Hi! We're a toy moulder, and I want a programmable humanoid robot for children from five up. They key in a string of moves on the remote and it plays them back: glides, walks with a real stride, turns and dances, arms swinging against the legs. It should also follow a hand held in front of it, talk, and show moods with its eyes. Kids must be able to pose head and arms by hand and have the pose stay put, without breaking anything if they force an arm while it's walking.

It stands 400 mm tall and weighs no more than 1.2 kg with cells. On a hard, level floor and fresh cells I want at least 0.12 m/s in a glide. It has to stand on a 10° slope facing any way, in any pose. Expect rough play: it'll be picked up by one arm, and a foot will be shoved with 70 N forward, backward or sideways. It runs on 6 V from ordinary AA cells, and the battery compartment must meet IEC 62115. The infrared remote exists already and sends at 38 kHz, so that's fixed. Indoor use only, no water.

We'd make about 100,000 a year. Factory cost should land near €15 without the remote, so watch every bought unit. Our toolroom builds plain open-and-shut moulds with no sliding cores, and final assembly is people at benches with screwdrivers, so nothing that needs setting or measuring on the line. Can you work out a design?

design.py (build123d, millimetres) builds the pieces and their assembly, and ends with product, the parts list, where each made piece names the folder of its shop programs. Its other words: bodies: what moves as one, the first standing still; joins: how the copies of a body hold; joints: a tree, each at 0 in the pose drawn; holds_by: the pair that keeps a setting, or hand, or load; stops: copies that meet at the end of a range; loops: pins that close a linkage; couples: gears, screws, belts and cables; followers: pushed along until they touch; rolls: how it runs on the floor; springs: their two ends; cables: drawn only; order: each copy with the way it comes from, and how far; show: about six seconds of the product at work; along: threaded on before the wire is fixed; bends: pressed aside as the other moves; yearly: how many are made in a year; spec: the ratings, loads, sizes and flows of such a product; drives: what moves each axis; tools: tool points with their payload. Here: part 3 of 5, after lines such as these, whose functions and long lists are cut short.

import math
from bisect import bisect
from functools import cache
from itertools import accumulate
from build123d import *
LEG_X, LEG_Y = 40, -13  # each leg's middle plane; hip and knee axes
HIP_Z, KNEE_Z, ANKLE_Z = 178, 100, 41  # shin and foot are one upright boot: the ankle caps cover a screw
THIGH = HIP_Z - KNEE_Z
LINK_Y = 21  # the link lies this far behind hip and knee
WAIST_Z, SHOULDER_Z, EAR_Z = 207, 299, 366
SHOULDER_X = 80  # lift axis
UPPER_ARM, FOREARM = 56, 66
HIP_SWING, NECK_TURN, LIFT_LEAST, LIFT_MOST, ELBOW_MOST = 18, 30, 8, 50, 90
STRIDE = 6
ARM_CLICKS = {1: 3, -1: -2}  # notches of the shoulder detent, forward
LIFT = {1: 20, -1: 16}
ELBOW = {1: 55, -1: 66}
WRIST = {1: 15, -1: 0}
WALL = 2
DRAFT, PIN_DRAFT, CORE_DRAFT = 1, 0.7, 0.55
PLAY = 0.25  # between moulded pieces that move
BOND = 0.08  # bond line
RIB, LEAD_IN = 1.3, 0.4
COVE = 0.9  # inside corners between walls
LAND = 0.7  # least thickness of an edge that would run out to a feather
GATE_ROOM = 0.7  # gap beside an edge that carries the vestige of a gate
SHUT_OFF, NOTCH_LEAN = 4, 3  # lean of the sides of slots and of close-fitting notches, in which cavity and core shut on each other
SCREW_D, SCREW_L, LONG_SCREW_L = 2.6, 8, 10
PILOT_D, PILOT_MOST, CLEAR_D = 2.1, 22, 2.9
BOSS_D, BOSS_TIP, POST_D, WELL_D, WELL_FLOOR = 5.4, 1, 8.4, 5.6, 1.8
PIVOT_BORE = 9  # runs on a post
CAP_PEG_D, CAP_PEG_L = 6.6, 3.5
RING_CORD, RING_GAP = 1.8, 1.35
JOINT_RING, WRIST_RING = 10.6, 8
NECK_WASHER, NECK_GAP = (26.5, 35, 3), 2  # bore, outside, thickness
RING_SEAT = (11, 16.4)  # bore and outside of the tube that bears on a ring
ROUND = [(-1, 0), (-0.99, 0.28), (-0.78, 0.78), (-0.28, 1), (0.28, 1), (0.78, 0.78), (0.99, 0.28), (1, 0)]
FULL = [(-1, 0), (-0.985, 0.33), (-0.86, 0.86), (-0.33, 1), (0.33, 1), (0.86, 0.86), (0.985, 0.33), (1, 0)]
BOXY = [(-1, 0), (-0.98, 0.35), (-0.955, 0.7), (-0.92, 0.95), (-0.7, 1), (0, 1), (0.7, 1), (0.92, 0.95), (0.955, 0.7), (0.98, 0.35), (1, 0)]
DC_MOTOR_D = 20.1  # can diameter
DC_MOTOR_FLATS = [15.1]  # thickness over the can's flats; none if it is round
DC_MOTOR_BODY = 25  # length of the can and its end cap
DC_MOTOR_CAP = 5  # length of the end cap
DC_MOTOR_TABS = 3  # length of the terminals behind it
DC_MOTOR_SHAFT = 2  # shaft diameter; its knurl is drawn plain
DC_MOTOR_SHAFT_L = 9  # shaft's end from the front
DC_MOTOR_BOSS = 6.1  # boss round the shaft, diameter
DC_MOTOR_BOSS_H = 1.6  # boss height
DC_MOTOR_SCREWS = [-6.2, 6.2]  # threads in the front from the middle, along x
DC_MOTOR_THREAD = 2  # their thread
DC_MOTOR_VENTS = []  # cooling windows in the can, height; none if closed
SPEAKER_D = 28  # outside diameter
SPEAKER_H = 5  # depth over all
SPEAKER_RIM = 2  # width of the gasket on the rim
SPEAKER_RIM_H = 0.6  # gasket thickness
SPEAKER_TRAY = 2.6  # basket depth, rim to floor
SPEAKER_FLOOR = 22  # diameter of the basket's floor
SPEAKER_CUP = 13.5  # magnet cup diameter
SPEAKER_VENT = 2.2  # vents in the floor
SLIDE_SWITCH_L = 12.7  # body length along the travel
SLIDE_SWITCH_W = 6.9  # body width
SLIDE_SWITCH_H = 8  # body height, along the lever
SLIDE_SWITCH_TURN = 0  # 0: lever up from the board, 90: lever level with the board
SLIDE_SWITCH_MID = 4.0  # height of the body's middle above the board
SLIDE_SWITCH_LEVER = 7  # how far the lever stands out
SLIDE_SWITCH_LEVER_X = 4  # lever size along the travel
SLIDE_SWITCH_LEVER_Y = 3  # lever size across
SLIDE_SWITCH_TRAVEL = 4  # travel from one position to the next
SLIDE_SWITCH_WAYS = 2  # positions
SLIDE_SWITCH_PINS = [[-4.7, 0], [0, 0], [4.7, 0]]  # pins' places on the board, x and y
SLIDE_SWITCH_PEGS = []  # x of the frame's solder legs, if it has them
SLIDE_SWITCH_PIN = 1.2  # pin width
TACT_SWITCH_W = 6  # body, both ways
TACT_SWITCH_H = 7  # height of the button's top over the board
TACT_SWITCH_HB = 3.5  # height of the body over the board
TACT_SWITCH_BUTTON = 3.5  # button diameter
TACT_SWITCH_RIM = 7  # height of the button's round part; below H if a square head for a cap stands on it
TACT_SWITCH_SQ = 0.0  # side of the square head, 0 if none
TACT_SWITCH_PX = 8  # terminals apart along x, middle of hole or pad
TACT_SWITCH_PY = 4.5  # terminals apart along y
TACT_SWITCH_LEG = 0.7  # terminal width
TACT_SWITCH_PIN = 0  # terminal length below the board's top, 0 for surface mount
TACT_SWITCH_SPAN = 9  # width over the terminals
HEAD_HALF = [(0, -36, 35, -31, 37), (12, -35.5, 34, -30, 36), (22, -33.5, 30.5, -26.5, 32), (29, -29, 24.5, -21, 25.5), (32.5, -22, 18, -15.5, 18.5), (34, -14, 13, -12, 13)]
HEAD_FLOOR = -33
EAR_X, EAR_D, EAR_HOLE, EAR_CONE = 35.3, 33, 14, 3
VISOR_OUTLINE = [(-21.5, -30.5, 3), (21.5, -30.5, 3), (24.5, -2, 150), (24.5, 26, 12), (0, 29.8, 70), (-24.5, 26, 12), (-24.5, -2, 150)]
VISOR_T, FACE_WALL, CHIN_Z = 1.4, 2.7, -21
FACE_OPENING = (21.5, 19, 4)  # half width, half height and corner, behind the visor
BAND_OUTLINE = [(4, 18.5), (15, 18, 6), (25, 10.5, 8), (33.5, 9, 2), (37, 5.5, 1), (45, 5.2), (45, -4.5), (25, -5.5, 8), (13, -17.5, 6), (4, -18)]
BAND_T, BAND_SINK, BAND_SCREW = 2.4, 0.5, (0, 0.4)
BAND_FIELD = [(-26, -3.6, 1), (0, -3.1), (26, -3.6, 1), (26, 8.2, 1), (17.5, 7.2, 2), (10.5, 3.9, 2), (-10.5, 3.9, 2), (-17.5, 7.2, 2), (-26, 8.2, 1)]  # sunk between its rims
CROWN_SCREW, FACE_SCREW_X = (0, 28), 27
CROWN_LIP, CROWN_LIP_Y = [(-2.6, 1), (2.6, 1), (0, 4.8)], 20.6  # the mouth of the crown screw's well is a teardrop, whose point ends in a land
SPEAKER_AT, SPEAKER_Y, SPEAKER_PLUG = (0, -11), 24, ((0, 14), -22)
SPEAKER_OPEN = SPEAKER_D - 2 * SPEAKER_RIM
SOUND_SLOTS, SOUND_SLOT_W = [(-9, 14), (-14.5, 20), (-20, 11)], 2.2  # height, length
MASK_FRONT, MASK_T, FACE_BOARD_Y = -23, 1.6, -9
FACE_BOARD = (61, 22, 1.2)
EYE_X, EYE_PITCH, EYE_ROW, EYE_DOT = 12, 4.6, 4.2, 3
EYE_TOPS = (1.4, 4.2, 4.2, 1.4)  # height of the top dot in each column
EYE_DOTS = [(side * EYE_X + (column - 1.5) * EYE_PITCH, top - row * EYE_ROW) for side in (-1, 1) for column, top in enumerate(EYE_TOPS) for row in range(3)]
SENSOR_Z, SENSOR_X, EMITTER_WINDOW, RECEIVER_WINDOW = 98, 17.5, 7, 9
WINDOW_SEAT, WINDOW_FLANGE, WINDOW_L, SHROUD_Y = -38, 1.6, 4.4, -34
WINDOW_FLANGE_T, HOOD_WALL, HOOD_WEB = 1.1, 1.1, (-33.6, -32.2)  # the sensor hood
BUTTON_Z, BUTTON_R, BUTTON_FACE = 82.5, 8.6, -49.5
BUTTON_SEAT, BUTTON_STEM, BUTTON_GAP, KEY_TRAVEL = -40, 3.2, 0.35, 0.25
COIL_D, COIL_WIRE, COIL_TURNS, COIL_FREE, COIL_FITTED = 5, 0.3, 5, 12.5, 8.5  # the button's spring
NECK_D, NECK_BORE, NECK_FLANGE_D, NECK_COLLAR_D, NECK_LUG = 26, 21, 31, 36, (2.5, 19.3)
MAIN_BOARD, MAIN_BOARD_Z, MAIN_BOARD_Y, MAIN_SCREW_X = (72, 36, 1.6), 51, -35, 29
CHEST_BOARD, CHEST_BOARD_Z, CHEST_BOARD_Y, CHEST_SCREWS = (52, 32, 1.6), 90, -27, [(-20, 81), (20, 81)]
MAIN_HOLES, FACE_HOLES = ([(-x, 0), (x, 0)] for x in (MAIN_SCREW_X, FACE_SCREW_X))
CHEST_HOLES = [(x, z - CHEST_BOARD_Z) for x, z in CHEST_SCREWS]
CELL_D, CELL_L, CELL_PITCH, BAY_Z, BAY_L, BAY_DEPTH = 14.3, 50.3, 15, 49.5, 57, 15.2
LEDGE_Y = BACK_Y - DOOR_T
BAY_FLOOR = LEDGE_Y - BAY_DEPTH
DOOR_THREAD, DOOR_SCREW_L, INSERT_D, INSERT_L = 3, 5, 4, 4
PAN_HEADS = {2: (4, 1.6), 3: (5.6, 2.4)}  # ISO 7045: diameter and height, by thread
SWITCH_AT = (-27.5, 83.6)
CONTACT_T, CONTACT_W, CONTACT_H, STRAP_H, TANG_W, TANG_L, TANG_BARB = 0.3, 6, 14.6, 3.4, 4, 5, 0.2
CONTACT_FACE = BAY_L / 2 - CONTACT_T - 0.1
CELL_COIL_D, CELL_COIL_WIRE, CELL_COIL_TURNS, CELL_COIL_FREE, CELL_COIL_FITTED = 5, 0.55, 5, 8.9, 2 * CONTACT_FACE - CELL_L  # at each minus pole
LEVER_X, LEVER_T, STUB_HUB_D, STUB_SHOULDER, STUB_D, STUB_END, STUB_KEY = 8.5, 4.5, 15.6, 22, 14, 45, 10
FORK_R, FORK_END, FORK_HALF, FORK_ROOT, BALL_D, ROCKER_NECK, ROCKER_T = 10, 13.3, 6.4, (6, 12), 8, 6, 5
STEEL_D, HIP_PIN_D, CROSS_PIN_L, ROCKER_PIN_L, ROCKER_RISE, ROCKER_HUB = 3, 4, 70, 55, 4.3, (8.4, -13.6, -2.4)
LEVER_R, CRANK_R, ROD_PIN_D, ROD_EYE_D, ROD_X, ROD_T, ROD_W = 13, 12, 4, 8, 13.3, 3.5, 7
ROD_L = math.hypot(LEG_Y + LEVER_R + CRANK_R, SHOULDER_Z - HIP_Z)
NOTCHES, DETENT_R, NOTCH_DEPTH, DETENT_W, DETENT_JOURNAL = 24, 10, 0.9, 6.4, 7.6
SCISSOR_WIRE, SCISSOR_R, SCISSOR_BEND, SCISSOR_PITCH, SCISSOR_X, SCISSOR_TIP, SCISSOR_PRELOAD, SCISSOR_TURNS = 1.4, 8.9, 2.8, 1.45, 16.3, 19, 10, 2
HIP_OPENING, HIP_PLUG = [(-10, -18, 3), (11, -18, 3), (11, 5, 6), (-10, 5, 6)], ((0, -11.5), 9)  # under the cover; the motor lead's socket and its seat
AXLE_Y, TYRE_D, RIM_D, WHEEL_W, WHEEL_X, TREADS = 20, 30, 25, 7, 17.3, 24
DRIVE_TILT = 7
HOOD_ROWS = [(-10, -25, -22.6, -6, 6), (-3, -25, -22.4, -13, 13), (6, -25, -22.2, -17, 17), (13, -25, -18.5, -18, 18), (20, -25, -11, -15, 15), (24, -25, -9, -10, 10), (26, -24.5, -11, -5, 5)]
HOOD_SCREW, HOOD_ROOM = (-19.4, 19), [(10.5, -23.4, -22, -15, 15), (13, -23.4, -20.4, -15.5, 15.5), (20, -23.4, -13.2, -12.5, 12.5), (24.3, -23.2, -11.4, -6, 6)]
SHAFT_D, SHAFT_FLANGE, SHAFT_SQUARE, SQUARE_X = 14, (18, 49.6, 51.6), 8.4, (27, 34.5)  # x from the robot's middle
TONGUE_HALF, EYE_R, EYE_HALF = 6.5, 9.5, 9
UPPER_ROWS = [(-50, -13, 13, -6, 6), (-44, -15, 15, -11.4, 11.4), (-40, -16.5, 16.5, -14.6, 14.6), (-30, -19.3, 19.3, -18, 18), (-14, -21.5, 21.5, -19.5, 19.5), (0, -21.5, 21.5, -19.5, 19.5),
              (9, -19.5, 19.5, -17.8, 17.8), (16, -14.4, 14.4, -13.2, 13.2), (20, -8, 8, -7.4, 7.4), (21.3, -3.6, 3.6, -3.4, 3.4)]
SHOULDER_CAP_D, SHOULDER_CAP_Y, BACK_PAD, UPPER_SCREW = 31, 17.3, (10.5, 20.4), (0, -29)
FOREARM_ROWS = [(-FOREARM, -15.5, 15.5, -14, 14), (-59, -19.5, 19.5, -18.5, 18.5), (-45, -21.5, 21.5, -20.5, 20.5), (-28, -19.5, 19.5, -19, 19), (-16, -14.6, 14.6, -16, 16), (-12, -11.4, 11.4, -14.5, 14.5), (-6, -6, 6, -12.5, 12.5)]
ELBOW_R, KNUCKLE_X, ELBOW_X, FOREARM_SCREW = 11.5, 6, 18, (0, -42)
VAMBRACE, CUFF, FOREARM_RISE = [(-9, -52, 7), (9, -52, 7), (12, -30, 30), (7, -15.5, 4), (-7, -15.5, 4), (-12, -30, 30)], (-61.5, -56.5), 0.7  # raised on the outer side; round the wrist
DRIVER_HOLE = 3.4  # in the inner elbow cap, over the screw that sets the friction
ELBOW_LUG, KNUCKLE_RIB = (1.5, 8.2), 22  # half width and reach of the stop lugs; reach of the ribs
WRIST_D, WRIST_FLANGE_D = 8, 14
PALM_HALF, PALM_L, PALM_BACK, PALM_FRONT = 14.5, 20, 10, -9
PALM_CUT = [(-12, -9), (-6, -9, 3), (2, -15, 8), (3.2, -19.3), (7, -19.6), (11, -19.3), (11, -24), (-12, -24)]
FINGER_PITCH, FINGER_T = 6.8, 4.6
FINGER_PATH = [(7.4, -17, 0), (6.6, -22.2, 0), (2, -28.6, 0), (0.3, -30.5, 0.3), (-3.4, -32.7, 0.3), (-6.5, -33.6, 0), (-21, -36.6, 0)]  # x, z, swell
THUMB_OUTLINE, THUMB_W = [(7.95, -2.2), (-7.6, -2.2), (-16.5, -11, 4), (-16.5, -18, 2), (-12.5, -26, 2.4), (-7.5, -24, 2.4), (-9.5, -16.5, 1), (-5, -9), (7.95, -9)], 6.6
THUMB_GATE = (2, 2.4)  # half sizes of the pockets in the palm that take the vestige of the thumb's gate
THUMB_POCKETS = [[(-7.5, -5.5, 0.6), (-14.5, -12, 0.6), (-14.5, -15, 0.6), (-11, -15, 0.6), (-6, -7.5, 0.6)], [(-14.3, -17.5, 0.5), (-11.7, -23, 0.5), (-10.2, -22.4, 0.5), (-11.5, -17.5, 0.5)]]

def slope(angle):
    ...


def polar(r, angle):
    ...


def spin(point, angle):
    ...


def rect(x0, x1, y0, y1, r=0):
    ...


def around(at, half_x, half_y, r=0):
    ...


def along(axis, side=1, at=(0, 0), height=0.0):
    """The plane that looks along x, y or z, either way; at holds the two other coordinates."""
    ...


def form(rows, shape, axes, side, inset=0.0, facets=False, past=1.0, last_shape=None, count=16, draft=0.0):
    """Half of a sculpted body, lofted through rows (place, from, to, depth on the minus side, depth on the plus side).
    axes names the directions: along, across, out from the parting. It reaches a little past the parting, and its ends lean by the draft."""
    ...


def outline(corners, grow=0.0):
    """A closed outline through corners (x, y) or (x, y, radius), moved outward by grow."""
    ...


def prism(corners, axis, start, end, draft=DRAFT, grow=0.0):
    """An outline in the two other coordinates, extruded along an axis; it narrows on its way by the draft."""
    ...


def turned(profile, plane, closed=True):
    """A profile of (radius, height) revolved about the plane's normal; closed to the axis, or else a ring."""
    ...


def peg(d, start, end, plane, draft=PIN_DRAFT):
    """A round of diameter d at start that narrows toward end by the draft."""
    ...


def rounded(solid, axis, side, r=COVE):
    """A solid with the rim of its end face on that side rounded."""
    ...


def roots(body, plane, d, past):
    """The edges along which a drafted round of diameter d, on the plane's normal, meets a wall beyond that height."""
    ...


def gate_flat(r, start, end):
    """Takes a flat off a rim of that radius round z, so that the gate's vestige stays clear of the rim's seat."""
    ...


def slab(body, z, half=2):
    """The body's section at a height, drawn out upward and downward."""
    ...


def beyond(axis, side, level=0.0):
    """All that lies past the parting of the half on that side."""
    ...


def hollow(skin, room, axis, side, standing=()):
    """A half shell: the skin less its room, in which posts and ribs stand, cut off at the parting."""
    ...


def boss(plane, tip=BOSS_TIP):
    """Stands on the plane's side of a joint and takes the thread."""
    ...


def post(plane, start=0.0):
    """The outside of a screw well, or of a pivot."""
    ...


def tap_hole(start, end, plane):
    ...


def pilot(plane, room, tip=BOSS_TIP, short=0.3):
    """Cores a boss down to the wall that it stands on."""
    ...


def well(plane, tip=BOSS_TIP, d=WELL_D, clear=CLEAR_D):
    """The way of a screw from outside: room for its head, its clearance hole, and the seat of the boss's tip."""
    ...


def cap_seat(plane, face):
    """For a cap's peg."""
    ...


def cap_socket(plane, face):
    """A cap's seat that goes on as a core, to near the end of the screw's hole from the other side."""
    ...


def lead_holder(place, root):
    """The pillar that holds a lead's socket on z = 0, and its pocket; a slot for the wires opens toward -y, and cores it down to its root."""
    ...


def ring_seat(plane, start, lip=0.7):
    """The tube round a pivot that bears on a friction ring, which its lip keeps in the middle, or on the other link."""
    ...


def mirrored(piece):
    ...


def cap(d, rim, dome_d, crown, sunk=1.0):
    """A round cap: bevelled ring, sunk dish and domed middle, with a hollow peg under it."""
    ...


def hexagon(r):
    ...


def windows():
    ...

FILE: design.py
def window(d):
    """A domed cup that passes infrared; its flange lies just below z = 0."""
    r, wide = d / 2, (d + WINDOW_FLANGE) / 2
    with BuildPart() as cup:
        with BuildSketch(Plane.XZ):
            with BuildLine():
                Polyline((r - 1.15, WINDOW_L - 2.1), (r - 1.1, -WINDOW_FLANGE_T), (wide, -WINDOW_FLANGE_T), (wide - 0.02, 0), (r, 0), (r - 0.06, WINDOW_L - 1.4))
                TangentArc((0, WINDOW_L), (r - 0.06, WINDOW_L - 1.4), tangent=(1, 0))
                Line((0, WINDOW_L), (0, WINDOW_L - 1.2))
                TangentArc((0, WINDOW_L - 1.2), (r - 1.15, WINDOW_L - 2.1), tangent=(1, 0))
            make_face()
        revolve(axis=Axis.Z)
        add(gate_flat(wide, -WINDOW_FLANGE_T, 0), mode=Mode.SUBTRACT)
    return cup.part


def make_emitter_window():
    return window(EMITTER_WINDOW)


def make_receiver_window():
    return window(RECEIVER_WINDOW)


def make_sensor_hood():
    """In the torso's coordinates. Three black tubes run from the chest board to the windows' flanges, so that only reflected light reaches the receiver."""
    rear, front = HOOD_WEB[::-1]
    with BuildPart() as hood:
        add(prism(around((0, SENSOR_Z), SENSOR_X, 2.5), "y", rear, front))
        for plane, d in windows():
            add([peg(d + WINDOW_FLANGE, -rear, end, plane) for end in (-CHEST_BOARD_Y, -WINDOW_SEAT - WINDOW_FLANGE_T)])
            add(peg(d + WINDOW_FLANGE - 2 * HOOD_WALL, -CHEST_BOARD_Y - 0.1, -WINDOW_SEAT, plane), mode=Mode.SUBTRACT)
    return hood.part


def make_button():
    """In the torso's coordinates. Its face leans with the chest."""
    lean = lambda y: prism([(y - 20 * slope(11), BUTTON_Z - 20), (y + 20 * slope(11), BUTTON_Z + 20), (-70, BUTTON_Z + 20), (-70, BUTTON_Z - 20)], "x", -20, 20, 0)
    with BuildPart() as button:
        add([prism(hexagon(BUTTON_R), "y", BUTTON_SEAT, -55, PIN_DRAFT), prism(hexagon(BUTTON_R + 1.4), "y", BUTTON_SEAT + 1.2, BUTTON_SEAT)])
        add(lean(BUTTON_FACE), mode=Mode.SUBTRACT)
        add(prism(hexagon(BUTTON_R - 1.6), "y", BUTTON_SEAT + 2, -55) - lean(BUTTON_FACE + 1.6), mode=Mode.SUBTRACT)
        add(peg(BUTTON_STEM, -BUTTON_FACE - 1, TACT_SWITCH_H + BUTTON_GAP - CHEST_BOARD_Y, along("y", -1, (0, BUTTON_Z))))
        ribs = [prism(around((0, BUTTON_Z), *halves), "y", CHEST_BOARD_Y - TACT_SWITCH_HB - COIL_FITTED, -52, -CORE_DRAFT) for halves in ((COIL_D, RIB / 3), (RIB / 3, COIL_D - 1))]
        add([rib - lean(BUTTON_FACE + 1) for rib in ribs])  # they brace the stem and seat the spring
    return button.part


def coil(d, wire, length):
    with BuildPart() as spring:
        with BuildSketch():
            Circle(d / 2)
            Circle(d / 2 - wire, mode=Mode.SUBTRACT)
        extrude(amount=length)
    return spring.part


def make_button_spring():
    return coil(COIL_D, COIL_WIRE, COIL_FITTED)

def make_cell_spring():
    return coil(CELL_COIL_D, CELL_COIL_WIRE, CELL_COIL_FITTED)


def contact(count):
    """A flat plate on z = 0."""
    with BuildPart() as piece:
        with BuildSketch():
            add(Face(outline(contact_outline(count))))
        extrude(amount=CONTACT_T)
    return piece.part


def contact_outline(count):
    """A leg for each cell, joined along the top. Below y = 0 each has a tang, whose barbs bite into a slot of the bay's floor."""
    half, tang, mid = CONTACT_W / 2, TANG_W / 2, (count - 1) * CELL_PITCH / 2
    side = [(tang, -TANG_L, 1), (tang, -1.7), (tang + TANG_BARB, -0.7), (tang, -0.7), (tang, 0), (half, 0, 0.3)]
    inner = [(mid - half, CONTACT_H - STRAP_H, 0.5), *((mid - x, *rest) for x, *rest in side[::-1])] * (count > 1)
    right = [*inner, *((mid + x, *rest) for x, *rest in side), (mid + half, CONTACT_H, 1)]
    return [*right, *((-x, *rest) for x, *rest in right[::-1])]


def make_end_contact():
    return contact(1)


def make_bridge_contact():
    return contact(2)


def board(size, holes):
    with BuildPart() as piece:
        with BuildSketch():
            Rectangle(*size[:2])
            with Locations(*holes):
                Circle(CLEAR_D / 2, mode=Mode.SUBTRACT)
        extrude(amount=size[2])
    return piece.part


def make_main_board():
    return board(MAIN_BOARD, MAIN_HOLES)


def make_chest_board():
    return board(CHEST_BOARD, CHEST_HOLES)


def make_face_board():
    return board(FACE_BOARD, FACE_HOLES)


# ================================================================ head
@cache
def head_form(side, inset=0.0):
    rows = [(-r[0], *r[1:]) for r in HEAD_HALF[:0:-1]] + HEAD_HALF
    return form(rows, FULL, "xzy", side, inset, count=21)


@cache
def head_body(side, inset=0.0):
    """The face's wall is thicker, as the visor is let into it."""
    r, x = EAR_D / 2 - 0.5 - inset, EAR_X - inset
    with BuildPart() as body:
        add(head_form(side, FACE_WALL if inset and side < 0 else inset))
        for s in (1, -1):
            ear = turned([(r + 1.2, 26), (r, x), (0, x + r * slope(EAR_CONE))], along("x", s))
            add(rounded(ear, "x", s) if inset and side > 0 else ear)
        add(prism(rect(-50, 50, -60, HEAD_FLOOR + inset), "y", -20 * side, 45 * side, -PIN_DRAFT, -20 * slope(PIN_DRAFT)), mode=Mode.SUBTRACT)
    return body.part


def head_openings():
    return [peg(NECK_D + PLAY, HEAD_FLOOR - 2, HEAD_FLOOR + WALL + 1, Plane.XY, 0), *(peg(EAR_HOLE, EAR_X - WALL - 1, EAR_X + 3, along("x", s), 0) for s in (1, -1))]


def face_posts(side, y):
    return [along("y", side, at, side * y) for at in FACE_HOLES]


def make_head_front():
    crown, face = along("y", -1, CROWN_SCREW), face_posts(-1, FACE_BOARD_Y - MASK_T)
    with BuildPart() as room:
        add(head_body(-1, WALL))
        add(prism(rect(-17, 17, HEAD_FLOOR + WALL + 0.05, CHIN_Z), "y", 0.5, -NECK_FLANGE_D / 2 - 0.4, PIN_DRAFT) & peg(NECK_FLANGE_D + 0.7, HEAD_FLOOR, CHIN_Z + 1, Plane.XY, 0))
    with BuildPart() as half:
        add(hollow(head_body(-1), room.part, "y", -1, [boss(crown), *(boss(p, 0) for p in face)]))
        add(prism(VISOR_OUTLINE, "y", -8, -45, -DRAFT, -0.2) - head_form(-1, VISOR_T + BOND), mode=Mode.SUBTRACT)
        (left, lip, corner), (right, *_) = VISOR_OUTLINE[:2]
        land = prism(rect(left + corner, right - corner, lip - 2 * LAND, lip + 0.3), "y", -10, -30, -DRAFT)
        add(land - slab(head_form(-1), lip - LAND), mode=Mode.SUBTRACT)  # the lip under the visor ends in a land
        add(prism(around((0, 0), *FACE_OPENING), "y", -45, -6, -DRAFT), mode=Mode.SUBTRACT)
        add([*head_openings(), pilot(crown, room.part, short=1), *(pilot(p, room.part, 0, 0.8) for p in face)], mode=Mode.SUBTRACT)
    return half.part


def make_head_back():
    crown, face = along("y", 1, CROWN_SCREW), face_posts(1, FACE_BOARD_Y + FACE_BOARD[2])
    speaker, floor = along("y", 1, SPEAKER_AT), HEAD_FLOOR + WALL
    corner = spin(NECK_LUG, -NECK_TURN)
    stops = [prism(rect(*sorted((s * corner[0], s * (corner[0] + RIB + 0.3))), floor - 1, floor + 2.5), "y", corner[1] - 3, 40, -PIN_DRAFT) for s in (1, -1)]
    rim, cone = SPEAKER_D / 2 + BOND, SPEAKER_OPEN / 2
    seat = turned([(rim + 0.05, SPEAKER_Y - 1.5), (rim + 1.2, SPEAKER_Y - 1.5), (rim + 1.45, 45), (cone - 0.25, 45), (cone, SPEAKER_Y), (rim, SPEAKER_Y)], speaker, closed=False)
    band, nape = along("y", 1, BAND_SCREW), HEAD_HALF[0][4]
    pillar, pocket = lead_holder(along("y", -1, *SPEAKER_PLUG).location, 9)
    with BuildPart() as room:
        add(head_body(1, WALL))
        add(seat, mode=Mode.SUBTRACT)
        fillet(roots(room, speaker, 2 * (rim + 1.2), SPEAKER_Y) + roots(room, speaker, 2 * (cone - 0.25), SPEAKER_Y + 1), COVE)
    with BuildPart() as half:
        add(hollow(head_body(1), room.part, "y", 1, [post(crown), *map(post, face), *stops, pillar, peg(BOSS_D, nape - SCREW_L - 1, 45, band, -PIN_DRAFT)]))
        add([*head_openings(), well(crown), *(well(p, 0) for p in face), pocket, tap_hole(nape, nape - SCREW_L + 0.5, band)], mode=Mode.SUBTRACT)
        add(prism([(x, CROWN_SCREW[1] + z) for x, z in CROWN_LIP], "y", CROWN_LIP_Y, 45, -PIN_DRAFT), mode=Mode.SUBTRACT)
        add([prism(around((0, z), length / 2, SOUND_SLOT_W / 2, 0.9), "y", 26, 45, -DRAFT) for z, length in SOUND_SLOTS], mode=Mode.SUBTRACT)
    return half.part


def make_neck_washer():
    inside, outside, thickness = NECK_WASHER
    with BuildPart() as washer:
        with BuildSketch():
            Circle(outside / 2)
            Circle(inside / 2, mode=Mode.SUBTRACT)
        extrude(amount=thickness)
    return washer.part


def make_visor():
    """Its lower rim ends in a land on the hidden side."""
    room, rim = head_form(-1, VISOR_T), VISOR_OUTLINE[0][1] + 0.4
    with BuildPart() as visor:
        add(head_form(-1) & prism(VISOR_OUTLINE, "y", -8, -45, DRAFT, -0.25))
        add(slab(room, rim + LAND), mode=Mode.SUBTRACT)
        add(room, mode=Mode.SUBTRACT)
        add(prism(around((0, CHIN_Z), 30, 0.3), "y", -10, -40, -DRAFT) - head_form(-1, 0.35), mode=Mode.SUBTRACT)
    return visor.part


def band_seat():
    return HEAD_HALF[0][4] + BAND_T - 2 * BAND_SINK


def make_head_band():
    """Its two pegs lie in the wells of the face screws, and one screw holds it."""
    with BuildPart() as band:
        add(head_form(1, -BAND_T - BOND) & prism(BAND_OUTLINE, "x", -45, 45, 0))
        add(head_form(1, -BOND), mode=Mode.SUBTRACT)
        add([peg(EAR_D + 1.6, 25, 45, along("x", s), 0) for s in (1, -1)], mode=Mode.SUBTRACT)
        add([peg(WELL_D + 0.5, 20, 40, p, -PIN_DRAFT) & head_form(1, -BAND_T / 2) for p in face_posts(1, 0)])
        add([peg(WELL_D - 2, 19, 40, p) & head_form(1, 0.3) for p in face_posts(1, 0)], mode=Mode.SUBTRACT)
        add(prism(BAND_FIELD, "y", 45, 20, 2 * DRAFT, 0.3) - head_form(1, BAND_SINK - BAND_T - BOND), mode=Mode.SUBTRACT)
        screw = along("y", 1, BAND_SCREW)
        add([peg(WELL_D - 0.3, band_seat(), 45, screw, -DRAFT), peg(CLEAR_D, 30, 45, screw, 0)], mode=Mode.SUBTRACT)
    return band.part


def make_ear():
    """Two rings round a dome; its spigot is bonded in the head."""
    r, spigot = EAR_D / 2, EAR_HOLE / 2 - BOND
    seat = lambda at: (r - 0.5 - at) * slope(EAR_CONE) + BOND
    with BuildPart() as ear:
        with BuildSketch(Plane.XZ):
            with BuildLine():
                Polyline((0, 3.6), (spigot - 1.5, 3), (spigot - 1.3, -2), (spigot - 0.3, -2), (spigot - 0.03, -1.6), (spigot, seat(spigot)), (r, seat(r)),
                         (r - 0.1, 1.2), (r - 1.2, 2), (r - 2.8, 2), (r - 3.2, 3.4), (r - 4.6, 3.8), (r - 5.2, 3.2))
                TangentArc((0, 5.8), (r - 5.2, 3.2), tangent=(1, 0))
                Line((0, 5.8), (0, 3.6))
            make_face()
        revolve(axis=Axis.Z)
    return ear.part


def eye_outline(side):
    """The block of light tubes round one eye's dots."""
    x, rim = side * EYE_X, EYE_DOT / 2 + 1.2
    low, high = min(EYE_TOPS), max(EYE_TOPS)
    right = [(0.5 * EYE_PITCH + rim - 0.8, high + rim, 2), (1.5 * EYE_PITCH + rim, low + rim - 0.6, 2), (1.5 * EYE_PITCH + rim, low - 2 * EYE_ROW - rim, 2.4),
             (1.5 * EYE_PITCH - rim + 0.6, low - 2 * EYE_ROW - rim, 1), (0.5 * EYE_PITCH, high - 2 * EYE_ROW - rim, 1)]
    return [(x + a, z, r) for a, z, r in right] + [(x - a, z, r) for a, z, r in right[::-1]]


def make_eye_mask():
    with BuildPart() as mask:
        add(prism(around((0, 0), FACE_BOARD[0] / 2, FACE_BOARD[1] / 2, 4), "y", FACE_BOARD_Y, FACE_BOARD_Y - MASK_T))
        add([prism(eye_outline(side), "y", MASK_FRONT, FACE_BOARD_Y - 1, -PIN_DRAFT) for side in (1, -1)])
        add([peg(EYE_DOT - 0.1, -MASK_FRONT + 1, -FACE_BOARD_Y - 1, along("y", -1, at), -0.5) for at in EYE_DOTS], mode=Mode.SUBTRACT)
        add([peg(CLEAR_D, -3, 1, p, 0) for p in face_posts(1, FACE_BOARD_Y)], mode=Mode.SUBTRACT)
    return mask.part


# ================================================================ arms
def shoulder_half(side, standing):
    """Of the left arm: hood, the tongue with the lift's eye, and the shaft with its flange and square."""
    d, x0, x1 = SHAFT_FLANGE
    at = lambda x: x - SHOULDER_X
    r, root = SHAFT_D / 2, HOOD_ROWS[0][1] + 1
    shaft = [(r - 0.4, at(SQUARE_X[1])), (r, at(SQUARE_X[1] + 0.4)), (r, at(x0 - 0.15)), (d / 2, at(x0)), (d / 2, at(x1 - 0.15)), (r, at(x1)), (r, root)]
    pivot, axle = along("y", side), along("x").rotated((90, 0, 0))
    with BuildPart() as half:
        add(turned([(0, at(SQUARE_X[1] - 0.3)), *shaft], axle))
        add(beyond("y", side), mode=Mode.SUBTRACT)
        add(hollow(form(HOOD_ROWS, BOXY, "zxy", side, draft=PIN_DRAFT), form(HOOD_ROOM, BOXY, "zxy", side, facets=True, past=2, draft=CORE_DRAFT), "y", side, [standing]))
        add(prism(rect(at(SQUARE_X[0]), at(SQUARE_X[1] + 1), -SHAFT_SQUARE / 2, SHAFT_SQUARE / 2), "y", 0, side * SHAFT_SQUARE / 2, PIN_DRAFT))
        add([prism(rect(root, 0, -TONGUE_HALF, TONGUE_HALF), "y", 0, side * (EYE_HALF - 0.3)), peg(2 * EYE_R, 0, EYE_HALF, pivot, DRAFT)])
        add(prism(rect(root + 2, -EYE_R + 1, WALL - TONGUE_HALF, TONGUE_HALF - WALL, 1), "y", -side, side * (EYE_HALF - WALL - 0.3)), mode=Mode.SUBTRACT)
        add(prism(rect(at(SQUARE_X[1] + 2), root - 1, 2.8 - r, r - 2.8, 1), "y", -side, side * (r - 3.5)), mode=Mode.SUBTRACT)
        add(turned([(EYE_R - 1.8, -1), (EYE_R - 1.9, EYE_HALF - WALL), (PIVOT_BORE / 2 + 1.7, EYE_HALF - WALL), (PIVOT_BORE / 2 + 1.6, -1)], pivot, closed=False), mode=Mode.SUBTRACT)
        add(peg(PIVOT_BORE, EYE_HALF + 1, -1, pivot), mode=Mode.SUBTRACT)
    return half.part


@cache
def make_left_shoulder_front():
    screw = along("y", -1, HOOD_SCREW)
    with BuildPart() as half:
        add(shoulder_half(-1, boss(screw)))
        add(tap_hole(-BOSS_TIP, 12.5, screw), mode=Mode.SUBTRACT)
    return half.part


@cache
def make_left_shoulder_back():
    screw = along("y", 1, HOOD_SCREW)
    with BuildPart() as half:
        add(shoulder_half(1, post(screw)))
        add(well(screw), mode=Mode.SUBTRACT)
    return half.part


def make_right_shoulder_front():
    return mirrored(make_left_shoulder_front())


def make_right_shoulder_back():
    return mirrored(make_left_shoulder_back())


def elbow_axis(side=1):
    return Plane(origin=(0, 0, -UPPER_ARM), x_dir=(0, 0, -1), z_dir=(side, 0, 0))


def ribbed(room, side):
    """The knuckle's cheeks go on as ribs, and a third runs between them to the screw."""
    with BuildPart() as left:
        add(room)
        add([prism(rect(-RIB / 2, RIB / 2, -UPPER_ARM - ELBOW_R, UPPER_SCREW[1] - WALL), "y", -side, 30 * side, -CORE_DRAFT),
             *(prism(around((s * (KNUCKLE_X - 1.3), -UPPER_ARM), WALL / 2, KNUCKLE_RIB), "y", -3 * side, 30 * side, -PIN_DRAFT) for s in (1, -1))], mode=Mode.SUBTRACT)
        fillet([edge for edge in left.edges(Select.NEW) if side * edge.center().Y > 5 and edge.length > 5], COVE)
    return left.part


@cache
def upper_body(side, inset=0.0):
    pivot, r, face = along("y", side), SHOULDER_CAP_D / 2 - inset, SHOULDER_CAP_Y - inset
    crown, clear = KNUCKLE_X + ELBOW_R * slope(3), ELBOW_R + 0.3
    with BuildPart() as body:
        for solid in (form(UPPER_ROWS, ROUND, "zxy", side, inset, count=22), peg(2 * (ELBOW_R - inset), 1.2 * inset - crown - 1, crown + 1 - 1.2 * inset, elbow_axis(), 0)):
            add(ribbed(solid, side) if inset else solid)
        if not inset:  # room for the forearm's barrels
            for s in (1, -1):
                ramp = [(KNUCKLE_X - 0.5, 0), (KNUCKLE_X - 0.5, 8.4 - UPPER_ARM), (KNUCKLE_X + 1, 5 - UPPER_ARM), (10, 5 - UPPER_ARM), (10, 0)]
                relief = prism([(s * x, z) for x, z in ramp][::s], "y", -3 * side, 30 * side, PIN_DRAFT)
                cheek = turned([(ELBOW_R + 1, 0), (ELBOW_R + 1, KNUCKLE_X - slope(3)), (0, crown)], elbow_axis(s)) - relief
                add(peg(2 * clear, 1, 25, elbow_axis(s), 0) - cheek, mode=Mode.SUBTRACT)
        if side < 0:
            barrel = turned([(r + 2.5, 6), (r + 0.2, face)], pivot)
            add(rounded(barrel, "y", side) if inset else barrel)
            add(peg(SHOULDER_CAP_D + 0.3 + 2 * inset, face, 30, pivot, -20), mode=Mode.SUBTRACT)
        elif not inset:
            add(turned([(BACK_PAD[0] + 1, BACK_PAD[1] - 6), (BACK_PAD[0], BACK_PAD[1] - 1.6), (BACK_PAD[0] - 2, BACK_PAD[1] - 0.6), (0, BACK_PAD[1])], pivot))
    return body.part


def upper_half(side, standing):
    """Of the left arm. The notch's two edges stop the lift; two opposite sectors beside the elbow's bore stop the elbow."""
    pivot, elbow = along("y", side), elbow_axis()
    low, high = ([spin((-x, way * TONGUE_HALF), -lift) for x in (8, 35)] for way, lift in ((-1, LIFT_LEAST), (1, LIFT_MOST)))
    lug, far = ELBOW_LUG
    quarters = [rect(*sorted((-15 * s, lug * s)), *sorted((-15 * s - UPPER_ARM, lug * s - UPPER_ARM))) for s in (1, -1)]
    sectors = [prism(quarter, "x", -KNUCKLE_X - 1, -2, 0) & peg(2 * far + 0.6, -10, 0, elbow, 0) for quarter in quarters]
    with BuildPart() as half:
        add(hollow(upper_body(side), upper_body(side, WALL), "y", side, [*standing, ring_seat(pivot, EYE_HALF + RING_GAP) if side < 0 else ring_seat(pivot, EYE_HALF, 0)]))
        fillet(roots(half, pivot, RING_SEAT[1], EYE_HALF + 3), COVE)
        add(prism([low[0], low[1], (-40, 30), high[1], high[0]], "y", -side, side * (EYE_HALF + 0.1), DRAFT, slope(DRAFT)) - peg(RING_SEAT[1] + 2, -2, 20, pivot, 0), mode=Mode.SUBTRACT)
        add([peg(PIVOT_BORE - 0.2, -10, 10, elbow, 0), *sectors], mode=Mode.SUBTRACT)
    return half.part


@cache
def make_left_upper_arm_front():
    pivot, screw = along("y", -1), along("y", -1, UPPER_SCREW)
    with BuildPart() as half:
        add(upper_half(-1, [post(pivot), boss(screw)]))
        add(peg(BOSS_D, 0, -BOSS_TIP, pivot))
        add([tap_hole(-BOSS_TIP, SCREW_L, pivot), pilot(screw, upper_body(-1, WALL)), *cap_socket(pivot, SHOULDER_CAP_Y)], mode=Mode.SUBTRACT)
    return half.part


@cache
def make_left_upper_arm_back():
    screws = [along("y"), along("y", 1, UPPER_SCREW)]
    with BuildPart() as half:
        add(upper_half(1, [post(p) for p in screws]))
        add([well(p) for p in screws], mode=Mode.SUBTRACT)
    return half.part


def make_right_upper_arm_front():
    return mirrored(make_left_upper_arm_front())


def make_right_upper_arm_back():
    return mirrored(make_left_upper_arm_back())


def make_shoulder_cap():
    return cap(SHOULDER_CAP_D, 3.2, 17.5, 4.4, 1.2)


@cache
def forearm_body(side, inset=0.0):
    with BuildPart() as body:
        add(form(FOREARM_ROWS, ROUND, "zyx", side, inset, count=18))
        if not inset:
            raised = form(FOREARM_ROWS, ROUND, "zyx", side, -FOREARM_RISE, count=18)
            add(raised & prism(rect(-30, 30, *CUFF), "x", -0.5 * side, 30 * side))
            if side > 0:
                add(raised & prism(VAMBRACE, "x", 3, 30))
        barrel = turned([(ELBOW_R - inset, KNUCKLE_X + 0.15 - inset), (ELBOW_R - inset - 0.3, ELBOW_X - inset)], along("x", side))
        add(rounded(barrel, "x", side) if inset and side < 0 else barrel)  # in the outer half the ring's seat stands there
    return body.part


def forearm_half(side, standing):
    """Symmetric front to back, so that it serves both arms."""
    elbow = along("x", side)
    with BuildPart() as half:
        add(hollow(forearm_body(side), forearm_body(side, WALL), "x", side, standing))
        add(peg(2 * ELBOW_R + 0.6, KNUCKLE_X + 0.15, -2, elbow, -2 * NOTCH_LEAN), mode=Mode.SUBTRACT)  # widens toward the parting
        add(peg(POST_D, 0, ELBOW_X - 1, elbow, -PIN_DRAFT))
        add(peg(WRIST_D + PLAY, -FOREARM - 1, WALL + 1 - FOREARM, Plane.XY, 0), mode=Mode.SUBTRACT)
        ramp = [(-0.1 * side, WALL - 0.8 - FOREARM), (3 * side, WALL + 0.2 - FOREARM), (-0.1 * side, WALL + 0.2 - FOREARM)]
        add(prism(ramp, "y", -7, 7, 0), mode=Mode.SUBTRACT)  # leads the wall in between palm and ring
    return half.part


def make_forearm_outer():
    elbow, screw = along("x"), along("x", 1, FOREARM_SCREW)
    with BuildPart() as half:
        add(forearm_half(1, [boss(screw), ring_seat(elbow, elbow_ring_x() + RING_GAP / 2)]))
        add(peg(BOSS_D, 0, -BOSS_TIP, elbow))
        add([tap_hole(-BOSS_TIP, SCREW_L, elbow), pilot(screw, forearm_body(1, WALL)), *cap_socket(elbow, ELBOW_X)], mode=Mode.SUBTRACT)
    return half.part


def elbow_ring_x():
    return KNUCKLE_X + (ELBOW_R - (JOINT_RING + RING_CORD) / 2) * slope(3) + RING_GAP / 2


def make_forearm_inner():
    elbow, screw = along("x", -1), along("x", -1, FOREARM_SCREW)
    lug, far = ELBOW_LUG
    with BuildPart() as half:
        add(forearm_half(-1, [post(screw)]))
        add([prism(around((0, 0), lug, far - 0.2), "x", -KNUCKLE_X - 0.6, end, draft) for end, draft in ((1 - ELBOW_X, -PIN_DRAFT), (2.5 - KNUCKLE_X, PIN_DRAFT))])  # the stop's two lugs
        add([well(elbow), well(screw), cap_seat(elbow, ELBOW_X)], mode=Mode.SUBTRACT)
    return half.part


def make_elbow_cap():
    """A bevelled ring with a bar across its sunk middle."""
    r = ELBOW_R - 0.3
    with BuildPart() as piece:
        add(turned([(CAP_PEG_D / 2 - 0.25, -CAP_PEG_L), (CAP_PEG_D / 2 - 0.04, 0.5 - CAP_PEG_L), (CAP_PEG_D / 2, 0), (r, 0), (r - 0.05, 0.8), (r - 2, 3.2), (r - 3.6, 3.2), (r - 4.2, 2)], Plane.XY))
        add(prism(around((0, 0), 1.2, r - 5, 0.9), "z", 1.5, 3.1, 5))
        add(peg(CAP_PEG_D - 2.4, -CAP_PEG_L - 1, 0.3, Plane.XY, DRAFT), mode=Mode.SUBTRACT)
    return piece.part


def make_inner_elbow_cap():
    with BuildPart() as piece:
        add(make_elbow_cap())
        add(peg(DRIVER_HOLE, 0, 4, Plane.XY, -DRAFT), mode=Mode.SUBTRACT)
    return piece.part


def fingers():
    """Four curled fingers side by side, lofted through one lobed section; they swell at the knuckles, and their tips are round."""
    path, half = [Vector(x, 0, z) for x, z, _ in FINGER_PATH], FINGER_PITCH / 2
    middles = [(k - 1.5) * FINGER_PITCH for k in range(4)]
    sections = []
    for k, (point, (*_, swell)) in enumerate(zip(path, FINGER_PATH)):
        way = sum((b - a).normalized() for a, b in zip(path[max(k - 1, 0):k + 1], path[max(k, 1):k + 2]))
        deep = FINGER_T / 2 + swell
        web = lambda y, side: (y, side * 0.7 * (abs(y) < 3 * half))
        lobes = [Edge.make_three_point_arc(web(y - side * half, side), (y, side * deep), web(y + side * half, side)) for side in (1, -1) for y in middles[::side]]
        sections.append(Plane(origin=point, x_dir=(0, 1, 0), z_dir=way).location * Wire(lobes))
    tip = path[-1].X + 1
    ends = [corner for y in middles for corner in ((tip + 2.2, y - half), (tip, y - half + 1.8, 2.8), (tip, y + half - 1.8, 2.8))]
    return Solid.make_loft(sections, ruled=True) - prism([(tip + 2.6, -4 * half - 0.3), *ends[1:], (tip + 2.6, 4 * half + 0.3), (-30, 20), (-30, -20)], "z", -45, -25, 0)


def wrist_ring_z():
    return WALL + 0.1 + RING_GAP / 2


def make_hand():
    """The left hand's palm looks toward -x; it is symmetric across, so that it serves both arms."""
    palm = [(-PALM_HALF, 0, 1.5), (PALM_HALF, 0, 1.5), (PALM_HALF, -PALM_L, 0.5), (-PALM_HALF, -PALM_L, 0.5)]
    under, r, flange = wrist_ring_z() + RING_GAP / 2, WRIST_D / 2, WRIST_FLANGE_D / 2
    with BuildPart() as hand:
        add([prism(palm, "x", 0, PALM_BACK - 1.5, DRAFT), prism(palm, "x", 0, PALM_FRONT, DRAFT)])
        add(prism(palm, "x", PALM_BACK - 1.5, PALM_BACK, 35, (1.5 - PALM_BACK) * slope(DRAFT)))
        add(prism(PALM_CUT, "y", -20, 20, 0), mode=Mode.SUBTRACT)
        add(fingers())
        add(prism(rect(WALL - PALM_HALF, PALM_HALF - WALL, WALL + 1.5 - PALM_L, -WALL, 0.5), "x", PALM_BACK - WALL, PALM_FRONT - 1, -PIN_DRAFT), mode=Mode.SUBTRACT)
        floor, root = PALM_BACK - WALL, (THUMB_OUTLINE[0][1] + THUMB_OUTLINE[-1][1]) / 2
        add([prism(around((s * THUMB_Y, root), *THUMB_GATE, 0.5), "x", floor + GATE_ROOM - BOND, floor - 1, -DRAFT) for s in (1, -1)], mode=Mode.SUBTRACT)
        add(turned([(r, -1), (r, under - 0.05), (flange, under + 0.1), (flange, under + 1.8), (0, under + 2.2)], Plane.XY))
        add([prism(rect(-1.8, 1.8, 0.4, under - 0.4, 0.5), "x", side * 0.8, side * (r + 1), -DRAFT) for side in (1, -1)], mode=Mode.SUBTRACT)
    return hand.part


def make_thumb():
    """Its root is bonded in the palm's front corner."""
    with BuildPart() as thumb:
        for side in (1, -1):
            add(prism(THUMB_OUTLINE, "y", 0, side * THUMB_W / 2, 2 * DRAFT))
            add([prism(pocket, "y", side * 0.8, side * THUMB_W, -DRAFT) for pocket in THUMB_POCKETS], mode=Mode.SUBTRACT)
        add([prism(rect(-4.5, 6.3, -7.3, -3.9, 0.6), "y", side * 0.8, side * THUMB_W, -DRAFT) for side in (1, -1)], mode=Mode.SUBTRACT)
    return thumb.part


# ================================================================ bought pieces
def make_screw(length=SCREW_L):
    head, r = 2.45, SCREW_D / 2
    with BuildPart() as screw:
        add(turned([(0.25, -length), (r, 2.1 - length), (r, 0), (head, 0), (head, 1.25), (1.65, 2.15)], Plane.XY))
        with Locations((0, 0, 2.15)):  # cross recess
            Box(2.6, 0.6, 2.4, mode=Mode.SUBTRACT)
            Box(0.6, 2.6, 2.4, mode=Mode.SUBTRACT)
    return screw.part


def make_machine_screw(d, length):
    """ISO 7045."""
    head, height = PAN_HEADS[d]
    with BuildPart() as screw:
        add(turned([(0.38 * d, -length), (d / 2, 0.12 * d - length), (d / 2, 0), (head / 2, 0), (head / 2, 0.45 * height), (0.29 * head, height)], Plane.XY))
        with Locations((0, 0, height)):  # cross recess
            Box(d, 0.24 * d, d, mode=Mode.SUBTRACT)
            Box(0.24 * d, d, d, mode=Mode.SUBTRACT)
    return screw.part


def make_door_insert():
    with BuildPart() as insert:
        add(turned([(DOOR_THREAD / 2, 0), (INSERT_D / 2, 0), (INSERT_D / 2, -INSERT_L), (DOOR_THREAD / 2, -INSERT_L)], Plane.XY, closed=False))
    return insert.part


def make_pin(d, length):
    with BuildPart() as pin:
        Cylinder(d / 2, length, align=(Align.CENTER, Align.CENTER, Align.MIN))
        chamfer(pin.edges().filter_by(GeomType.CIRCLE), d / 10)
    return pin.part


def make_friction_ring(inside):
    with BuildPart() as ring:
        Torus((inside + RING_CORD) / 2, RING_CORD / 2)
    return ring.part


def make_socket(series, ways):
    """A shroud with a slot for the plug's key; it stands on the board."""
    pitch, more, width, height, _ = series
    with BuildPart() as socket:
        add(prism(around((0, 0), ((ways - 1) * pitch + more) / 2, width / 2), "z", 0, height, 0))
        add(make_plug(series, ways), mode=Mode.SUBTRACT)
    return socket.part


def make_plug(series, ways):
    """Drawn as it sits in its socket: a keyed housing with a rim to pull it by, and a cell for each wire."""
    pitch, more, width, height, mated = series
    half = ((ways - 1) * pitch + more) / 2
    with BuildPart() as plug:
        add([prism(around((0, 0), half - 0.5, width / 2 - 0.5), "z", 1.2, mated, 0), prism(around((0, 0), half, width / 2), "z", mated - 1, mated, 0)])
        add(prism(rect(-0.5, 0.5, 0, width / 2), "z", 2, mated, 0))
        with Locations((0, 0, mated)), GridLocations(pitch, 0, ways, 1):
            Box(0.8 * pitch, 0.8 * pitch, 2, mode=Mode.SUBTRACT)
    return plug.part


def make_cell():
    with BuildPart() as cell:
        add(turned([(CELL_D / 2 - 0.4, 0), (CELL_D / 2, 0.5), (CELL_D / 2, CELL_L - 1.7), (CELL_D / 2 - 0.4, CELL_L - 1.2), (2.55, CELL_L - 1.2), (2.55, CELL_L)], Plane.XY))
    return cell.part


def dc_motor_helper(width, top, length):
    with BuildSketch(Plane.XY.offset(top)) as outline:
        Circle(width / 2)
        for flats in DC_MOTOR_FLATS:
            Rectangle(width + 1, flats + width - DC_MOTOR_D, mode=Mode.INTERSECT)
    return extrude(outline.sketch, -length)


def make_dc_motor_motor():
    top = Align.CENTER, Align.CENTER, Align.MAX
    with BuildPart() as motor:
        add(dc_motor_helper(DC_MOTOR_D, 0, DC_MOTOR_BODY - DC_MOTOR_CAP))
        fillet(motor.faces().sort_by(Axis.Z)[-1].edges(), 0.9)  # the can is drawn from sheet
        add(dc_motor_helper(DC_MOTOR_D - 1, DC_MOTOR_CAP - DC_MOTOR_BODY, DC_MOTOR_CAP))  # plastic end cap
        Cylinder(DC_MOTOR_BOSS / 2, DC_MOTOR_BOSS_H, align=(Align.CENTER, Align.CENTER, Align.MIN))
        Cylinder(DC_MOTOR_SHAFT / 2 + 0.02, 2 * DC_MOTOR_BOSS_H + 2, mode=Mode.SUBTRACT)
        with Locations((0, 0, -DC_MOTOR_BODY)):
            Cylinder(DC_MOTOR_BOSS / 2, DC_MOTOR_TABS / 2, align=top)  # rear bearing
        with Locations((-DC_MOTOR_D * 0.33, 0, -DC_MOTOR_BODY), (DC_MOTOR_D * 0.33, 0, -DC_MOTOR_BODY)):
            Box(0.4, DC_MOTOR_D * 0.1, DC_MOTOR_TABS, align=top)  # terminals
        for x in DC_MOTOR_SCREWS:
            with Locations((x, 0, 0)):
                Cylinder(DC_MOTOR_THREAD / 2, 5, mode=Mode.SUBTRACT)
        for high in DC_MOTOR_VENTS:
            with Locations((0, DC_MOTOR_D / 2, -high), (0, -DC_MOTOR_D / 2, -high)):
                Box(DC_MOTOR_D * 0.35, 4, high, mode=Mode.SUBTRACT)
    return motor.part


def make_dc_motor_shaft():
    with BuildPart() as shaft:
        with Locations((0, 0, -DC_MOTOR_BOSS_H - 0.9)):
            Cylinder(DC_MOTOR_SHAFT / 2, DC_MOTOR_SHAFT_L + DC_MOTOR_BOSS_H + 0.9, align=(Align.CENTER, Align.CENTER, Align.MIN))
        chamfer(shaft.edges().group_by(Axis.Z)[-1], 0.2)
    return shaft.part


def make_speaker_basket():
    a, b, g = SPEAKER_D / 2 - SPEAKER_RIM - 0.8, SPEAKER_FLOOR / 2, -SPEAKER_RIM_H
    with BuildPart() as basket:
        with BuildSketch(Plane.XZ):  # 0.5 mm sheet, pressed to a tray with a flat rim
            with BuildLine():
                Polyline((0, -SPEAKER_TRAY), (b, -SPEAKER_TRAY), (a, g), (SPEAKER_D / 2, g), (SPEAKER_D / 2, g - 0.5), (a + 0.5, g - 0.5), (b + 0.4, -SPEAKER_TRAY - 0.5), (0, -SPEAKER_TRAY - 0.5), close=True)
            make_face()
        revolve(axis=Axis.Z)
        with PolarLocations((SPEAKER_CUP + SPEAKER_FLOOR) / 4, 6):
            Cylinder(SPEAKER_VENT / 2, 100, mode=Mode.SUBTRACT)
        with Locations((0, 0, -SPEAKER_H)):
            Cylinder(SPEAKER_CUP / 2, SPEAKER_H - SPEAKER_TRAY, align=(Align.CENTER, Align.CENTER, Align.MIN))  # the magnet in its cup
        fillet(basket.edges().group_by(Axis.Z)[0], 0.5)
    return basket.part

def make_speaker_cone():
    a, g, c = SPEAKER_D / 2 - SPEAKER_RIM, -SPEAKER_RIM_H, SPEAKER_CUP * 0.36
    roll, low = 0.07 * SPEAKER_D, -SPEAKER_TRAY + 0.6
    with BuildPart() as cone:
        with BuildSketch(Plane.XZ):  # rim, roll, cone and dome: one curve drawn twice, 0.25 mm apart
            with BuildLine():
                for up in (0, 0.25):
                    Line((a - 0.02, g + up), (a - 0.8, g + up))
                    ThreePointArc((a - 0.8, g + up), (a - 0.8 - roll / 2, g + up + 0.1 * roll), (a - 0.8 - roll, g + up))
                    Line((a - 0.8 - roll, g + up), (c, low + up))
                    ThreePointArc((c, low + up), (c / 2, low + up + 0.19 * c), (0, low + up + 0.25 * c))
                Line((a - 0.02, g), (a - 0.02, g + 0.25))
                Line((0, low + 0.25 * c), (0, low + 0.25 * c + 0.25))
            make_face()
        revolve(axis=Axis.Z)
    return cone.part


def make_speaker_gasket():
    with BuildPart() as gasket:
        Cylinder(SPEAKER_D / 2, SPEAKER_RIM_H, align=(Align.CENTER, Align.CENTER, Align.MAX))
        Cylinder(SPEAKER_D / 2 - SPEAKER_RIM, SPEAKER_RIM_H, align=(Align.CENTER, Align.CENTER, Align.MAX), mode=Mode.SUBTRACT)
    return gasket.part


def make_speaker_terminals():
    wide = (SPEAKER_FLOOR - SPEAKER_CUP) / 2 - 0.6
    with BuildPart() as terminals:
        with Locations((0, -(SPEAKER_FLOOR + SPEAKER_CUP) / 4, -SPEAKER_TRAY - 0.5)):
            Box(SPEAKER_CUP * 0.38, wide, 0.6, align=(Align.CENTER, Align.CENTER, Align.MAX))
        with Locations((-SPEAKER_CUP * 0.1, -(SPEAKER_FLOOR + SPEAKER_CUP) / 4, -SPEAKER_TRAY - 1.1), (SPEAKER_CUP * 0.1, -(SPEAKER_FLOOR + SPEAKER_CUP) / 4, -SPEAKER_TRAY - 1.1)):
            Cylinder(min(wide, SPEAKER_CUP * 0.2) * 0.4, 0.2, align=(Align.CENTER, Align.CENTER, Align.MAX))  # solder
    return terminals.part


def make_slide_switch_body():
    run = SLIDE_SWITCH_TRAVEL * (SLIDE_SWITCH_WAYS - 1)
    with BuildPart() as body:
        with Locations(Location((0, 0, SLIDE_SWITCH_MID), (SLIDE_SWITCH_TURN, 0, 0))):
            Box(SLIDE_SWITCH_L - 0.4, SLIDE_SWITCH_W - 0.4, SLIDE_SWITCH_H)  # base
            with Locations((0, 0, 0.4)):
                Box(SLIDE_SWITCH_L, SLIDE_SWITCH_W, SLIDE_SWITCH_H - 0.8)  # steel frame folded round it
            with Locations((0, 0, SLIDE_SWITCH_H / 2)):
                Box(SLIDE_SWITCH_LEVER_X + run + 0.2, SLIDE_SWITCH_LEVER_Y + 0.2, 2, mode=Mode.SUBTRACT)
        with Locations(*[(x, y, -1.2) for x, y in SLIDE_SWITCH_PINS]):
            Box(SLIDE_SWITCH_PIN, 0.4, 4)
        for x in SLIDE_SWITCH_PEGS:
            with Locations((x, 0, -1)):
                Box(0.3, 1.1, 4)
    return body.part


def make_slide_switch_lever():
    with BuildPart() as lever:  # drawn at the -x end of its travel
        with Locations(Location((-SLIDE_SWITCH_TRAVEL * (SLIDE_SWITCH_WAYS - 1) / 2, 0, SLIDE_SWITCH_MID), (SLIDE_SWITCH_TURN, 0, 0))):
            with Locations((0, 0, SLIDE_SWITCH_H / 2 - 0.95)):
                Box(SLIDE_SWITCH_LEVER_X, SLIDE_SWITCH_LEVER_Y, SLIDE_SWITCH_LEVER + 0.95, align=(Align.CENTER, Align.CENTER, Align.MIN))
    return lever.part


def make_tact_switch_body():
    side, pin = TACT_SWITCH_W / 2, TACT_SWITCH_PX / 2
    leg = [(side - 0.3, 1), (side - 0.3, 1.3), (side + 0.7, 1.3), (side + 0.7, 0.3), (TACT_SWITCH_SPAN / 2, 0.3), (TACT_SWITCH_SPAN / 2, 0), (side + 0.4, 0), (side + 0.4, 1)]
    if TACT_SWITCH_PIN:  # kinked, so that it holds in the board until it is soldered
        leg = [(side - 0.3, 1), (side - 0.3, 1.3), (pin + 0.15, 1.3), (pin + 0.15, 0), (TACT_SWITCH_SPAN / 2, -1), (pin + 0.15, -2), (pin + 0.1, -TACT_SWITCH_PIN),
               (pin - 0.1, -TACT_SWITCH_PIN), (pin - 0.15, -2), (TACT_SWITCH_SPAN / 2 - 0.3, -1), (pin - 0.15, 0), (pin - 0.15, 1)]
    with BuildPart() as body:
        with Locations((0, 0, (TACT_SWITCH_HB - 0.4) / 2)):
            Box(TACT_SWITCH_W, TACT_SWITCH_W, TACT_SWITCH_HB - 0.4)
        with Locations((0, 0, TACT_SWITCH_HB - 0.2)):
            Box(TACT_SWITCH_W - 0.3, TACT_SWITCH_W - 0.3, 0.4)  # the steel cover
        with Locations(*[(s * 0.38 * TACT_SWITCH_W, t * 0.38 * TACT_SWITCH_W, TACT_SWITCH_HB + 0.1) for s in (-1, 1) for t in (-1, 1)]):
            Cylinder(0.07 * TACT_SWITCH_W, 0.2)  # the pegs that rivet it on
        with Locations((0, 0, TACT_SWITCH_HB)):
            Cylinder(TACT_SWITCH_BUTTON / 2 + 0.1, 2.6, mode=Mode.SUBTRACT)
        for y in (-TACT_SWITCH_PY / 2, TACT_SWITCH_PY / 2):
            with BuildSketch(Plane.XZ.offset(y)):
                with BuildLine():
                    Polyline(*leg, close=True)
                make_face()
                mirror(about=Plane.YZ)
            extrude(amount=TACT_SWITCH_LEG / 2, both=True)
    return body.part


def make_tact_switch_button():
    with BuildPart() as button:
        with Locations((0, 0, TACT_SWITCH_HB - 0.8)):
            Cylinder(TACT_SWITCH_BUTTON / 2, TACT_SWITCH_RIM - TACT_SWITCH_HB + 0.8, align=(Align.CENTER, Align.CENTER, Align.MIN))
        chamfer(button.faces().sort_by(Axis.Z)[-1].edges(), 0.15)
        if TACT_SWITCH_SQ:
            with Locations((0, 0, (TACT_SWITCH_RIM + TACT_SWITCH_H) / 2)):
                Box(TACT_SWITCH_SQ, TACT_SWITCH_SQ, TACT_SWITCH_H - TACT_SWITCH_RIM)  # a cap presses onto it
    return button.part


# ================================================================ places
SIDES, HAND = (1, -1), {1: "left", -1: "right"}
TRUNK = Pos(0, 0, THIGH * (math.cos(math.radians(STRIDE)) - 1))
TORSO, HEAD, PELVIS = TRUNK * Pos(0, 0, WAIST_Z), TRUNK * Pos(0, 0, EAR_Z), TRUNK * Pos(0, LEG_Y, HIP_Z)
ROCKER_RATIO = math.degrees(math.asin(FORK_R * slope(HIP_SWING) / (LEVER_X + LEVER_T / 2))) / HIP_SWING
ROCKER = PELVIS * Pos(0, -FORK_R, ROCKER_RISE) * Rot(Y=-ROCKER_RATIO * STRIDE)


def linkage(side):
    """Where a pushrod's lower eye lies (y, z), how the rod leans, and the angle of its crank."""
    y, z = polar(LEVER_R, -side * STRIDE)
    y, z = y + LEG_Y, z + HIP_Z
    span = math.hypot(y, SHOULDER_Z - z)
    turn = math.atan2(z - SHOULDER_Z, y) - math.acos((span**2 + CRANK_R**2 - ROD_L**2) / (2 * span * CRANK_R))
    pin = polar(CRANK_R, math.degrees(turn))
    return (y, z), math.degrees(math.atan2(y - pin[0], SHOULDER_Z + pin[1] - z)), math.degrees(turn) + 180


OVER = {1: Location(), -1: Rot(Y=180)}  # turns a left piece into a right one
ABOUT = {1: Location(), -1: Rot(Z=180)}
THIGHS = {s: PELVIS * Pos(s * LEG_X, 0, 0) * Rot(X=-s * STRIDE) for s in SIDES}
SCISSORS = {s: PELVIS * Rot(X=-s * STRIDE / 2) * ABOUT[s] * along("x", 1, (0, 0), SCISSOR_X).location for s in SIDES}
LINKS = {s: PELVIS * Pos(s * LEG_X, LINK_Y, 0) * Rot(X=-s * STRIDE) for s in SIDES}
BOOTS = {s: Pos(s * LEG_X, LEG_Y - s * polar(THIGH, STRIDE)[1], 0) for s in SIDES}
DRIVES = {s: BOOTS[s] * Pos(0, AXLE_Y, TYRE_D / 2) * Rot(X=-DRIVE_TILT) for s in SIDES}
RODS = {s: TRUNK * Pos(s * ROD_X, *linkage(s)[0]) * Rot(X=linkage(s)[1]) for s in SIDES}
CRANKS = {s: TRUNK * Pos(0, 0, SHOULDER_Z) * Rot(X=linkage(s)[2]) for s in SIDES}
DETENTS = {s: CRANKS[s] * Rot(X=-ARM_CLICKS[s] * 360 / NOTCHES) for s in SIDES}
SHOULDERS = {s: DETENTS[s] * Pos(s * SHOULDER_X, 0, 0) for s in SIDES}
UPPERS = {s: SHOULDERS[s] * Rot(Y=-s * LIFT[s]) for s in SIDES}
FOREARMS = {s: UPPERS[s] * Pos(0, 0, -UPPER_ARM) * Rot(X=-ELBOW[s]) for s in SIDES}
HANDS = {s: FOREARMS[s] * Pos(0, 0, -FOREARM) * Rot(Z=s * WRIST[s]) for s in SIDES}
THUMB_Y = PALM_HALF - WALL - THUMB_W / 2
WELL_SEAT = BOSS_TIP + WELL_FLOOR
SWITCH_Y = LEDGE_Y - WALL - SLIDE_SWITCH_H


def on(*plane):
    """Stands a piece's z axis on a plane, given as for along()."""
    return along(*plane).location


def contact_place(x, end):
    return TORSO * Plane(origin=(x, BAY_FLOOR, BAY_Z + end * (CONTACT_FACE + CONTACT_T)), x_dir=(-end, 0, 0), z_dir=(0, 0, -end)).location


MAIN_PLACE = TORSO * on("y", 1, (0, MAIN_BOARD_Z), MAIN_BOARD_Y)
CHEST_PLACE = TORSO * on("y", -1, (0, CHEST_BOARD_Z), -CHEST_BOARD_Y - CHEST_BOARD[2])
FACE_PLACE = HEAD * on("y", -1, (0, 0), -FACE_BOARD_Y - FACE_BOARD[2])
LEAD_PLACES = [*(THIGHS[s] * on("x", s, *HIP_PLUG) for s in SIDES), HEAD * on("y", -1, *SPEAKER_PLUG)]
SWITCH_PLACE, SPEAKER_PLACE = TORSO * on("y", 1, SWITCH_AT, SWITCH_Y), HEAD * on("y", 1, SPEAKER_AT, SPEAKER_Y)
KEY_PLACE = TORSO * on("y", -1, (0, BUTTON_Z), -CHEST_BOARD_Y)
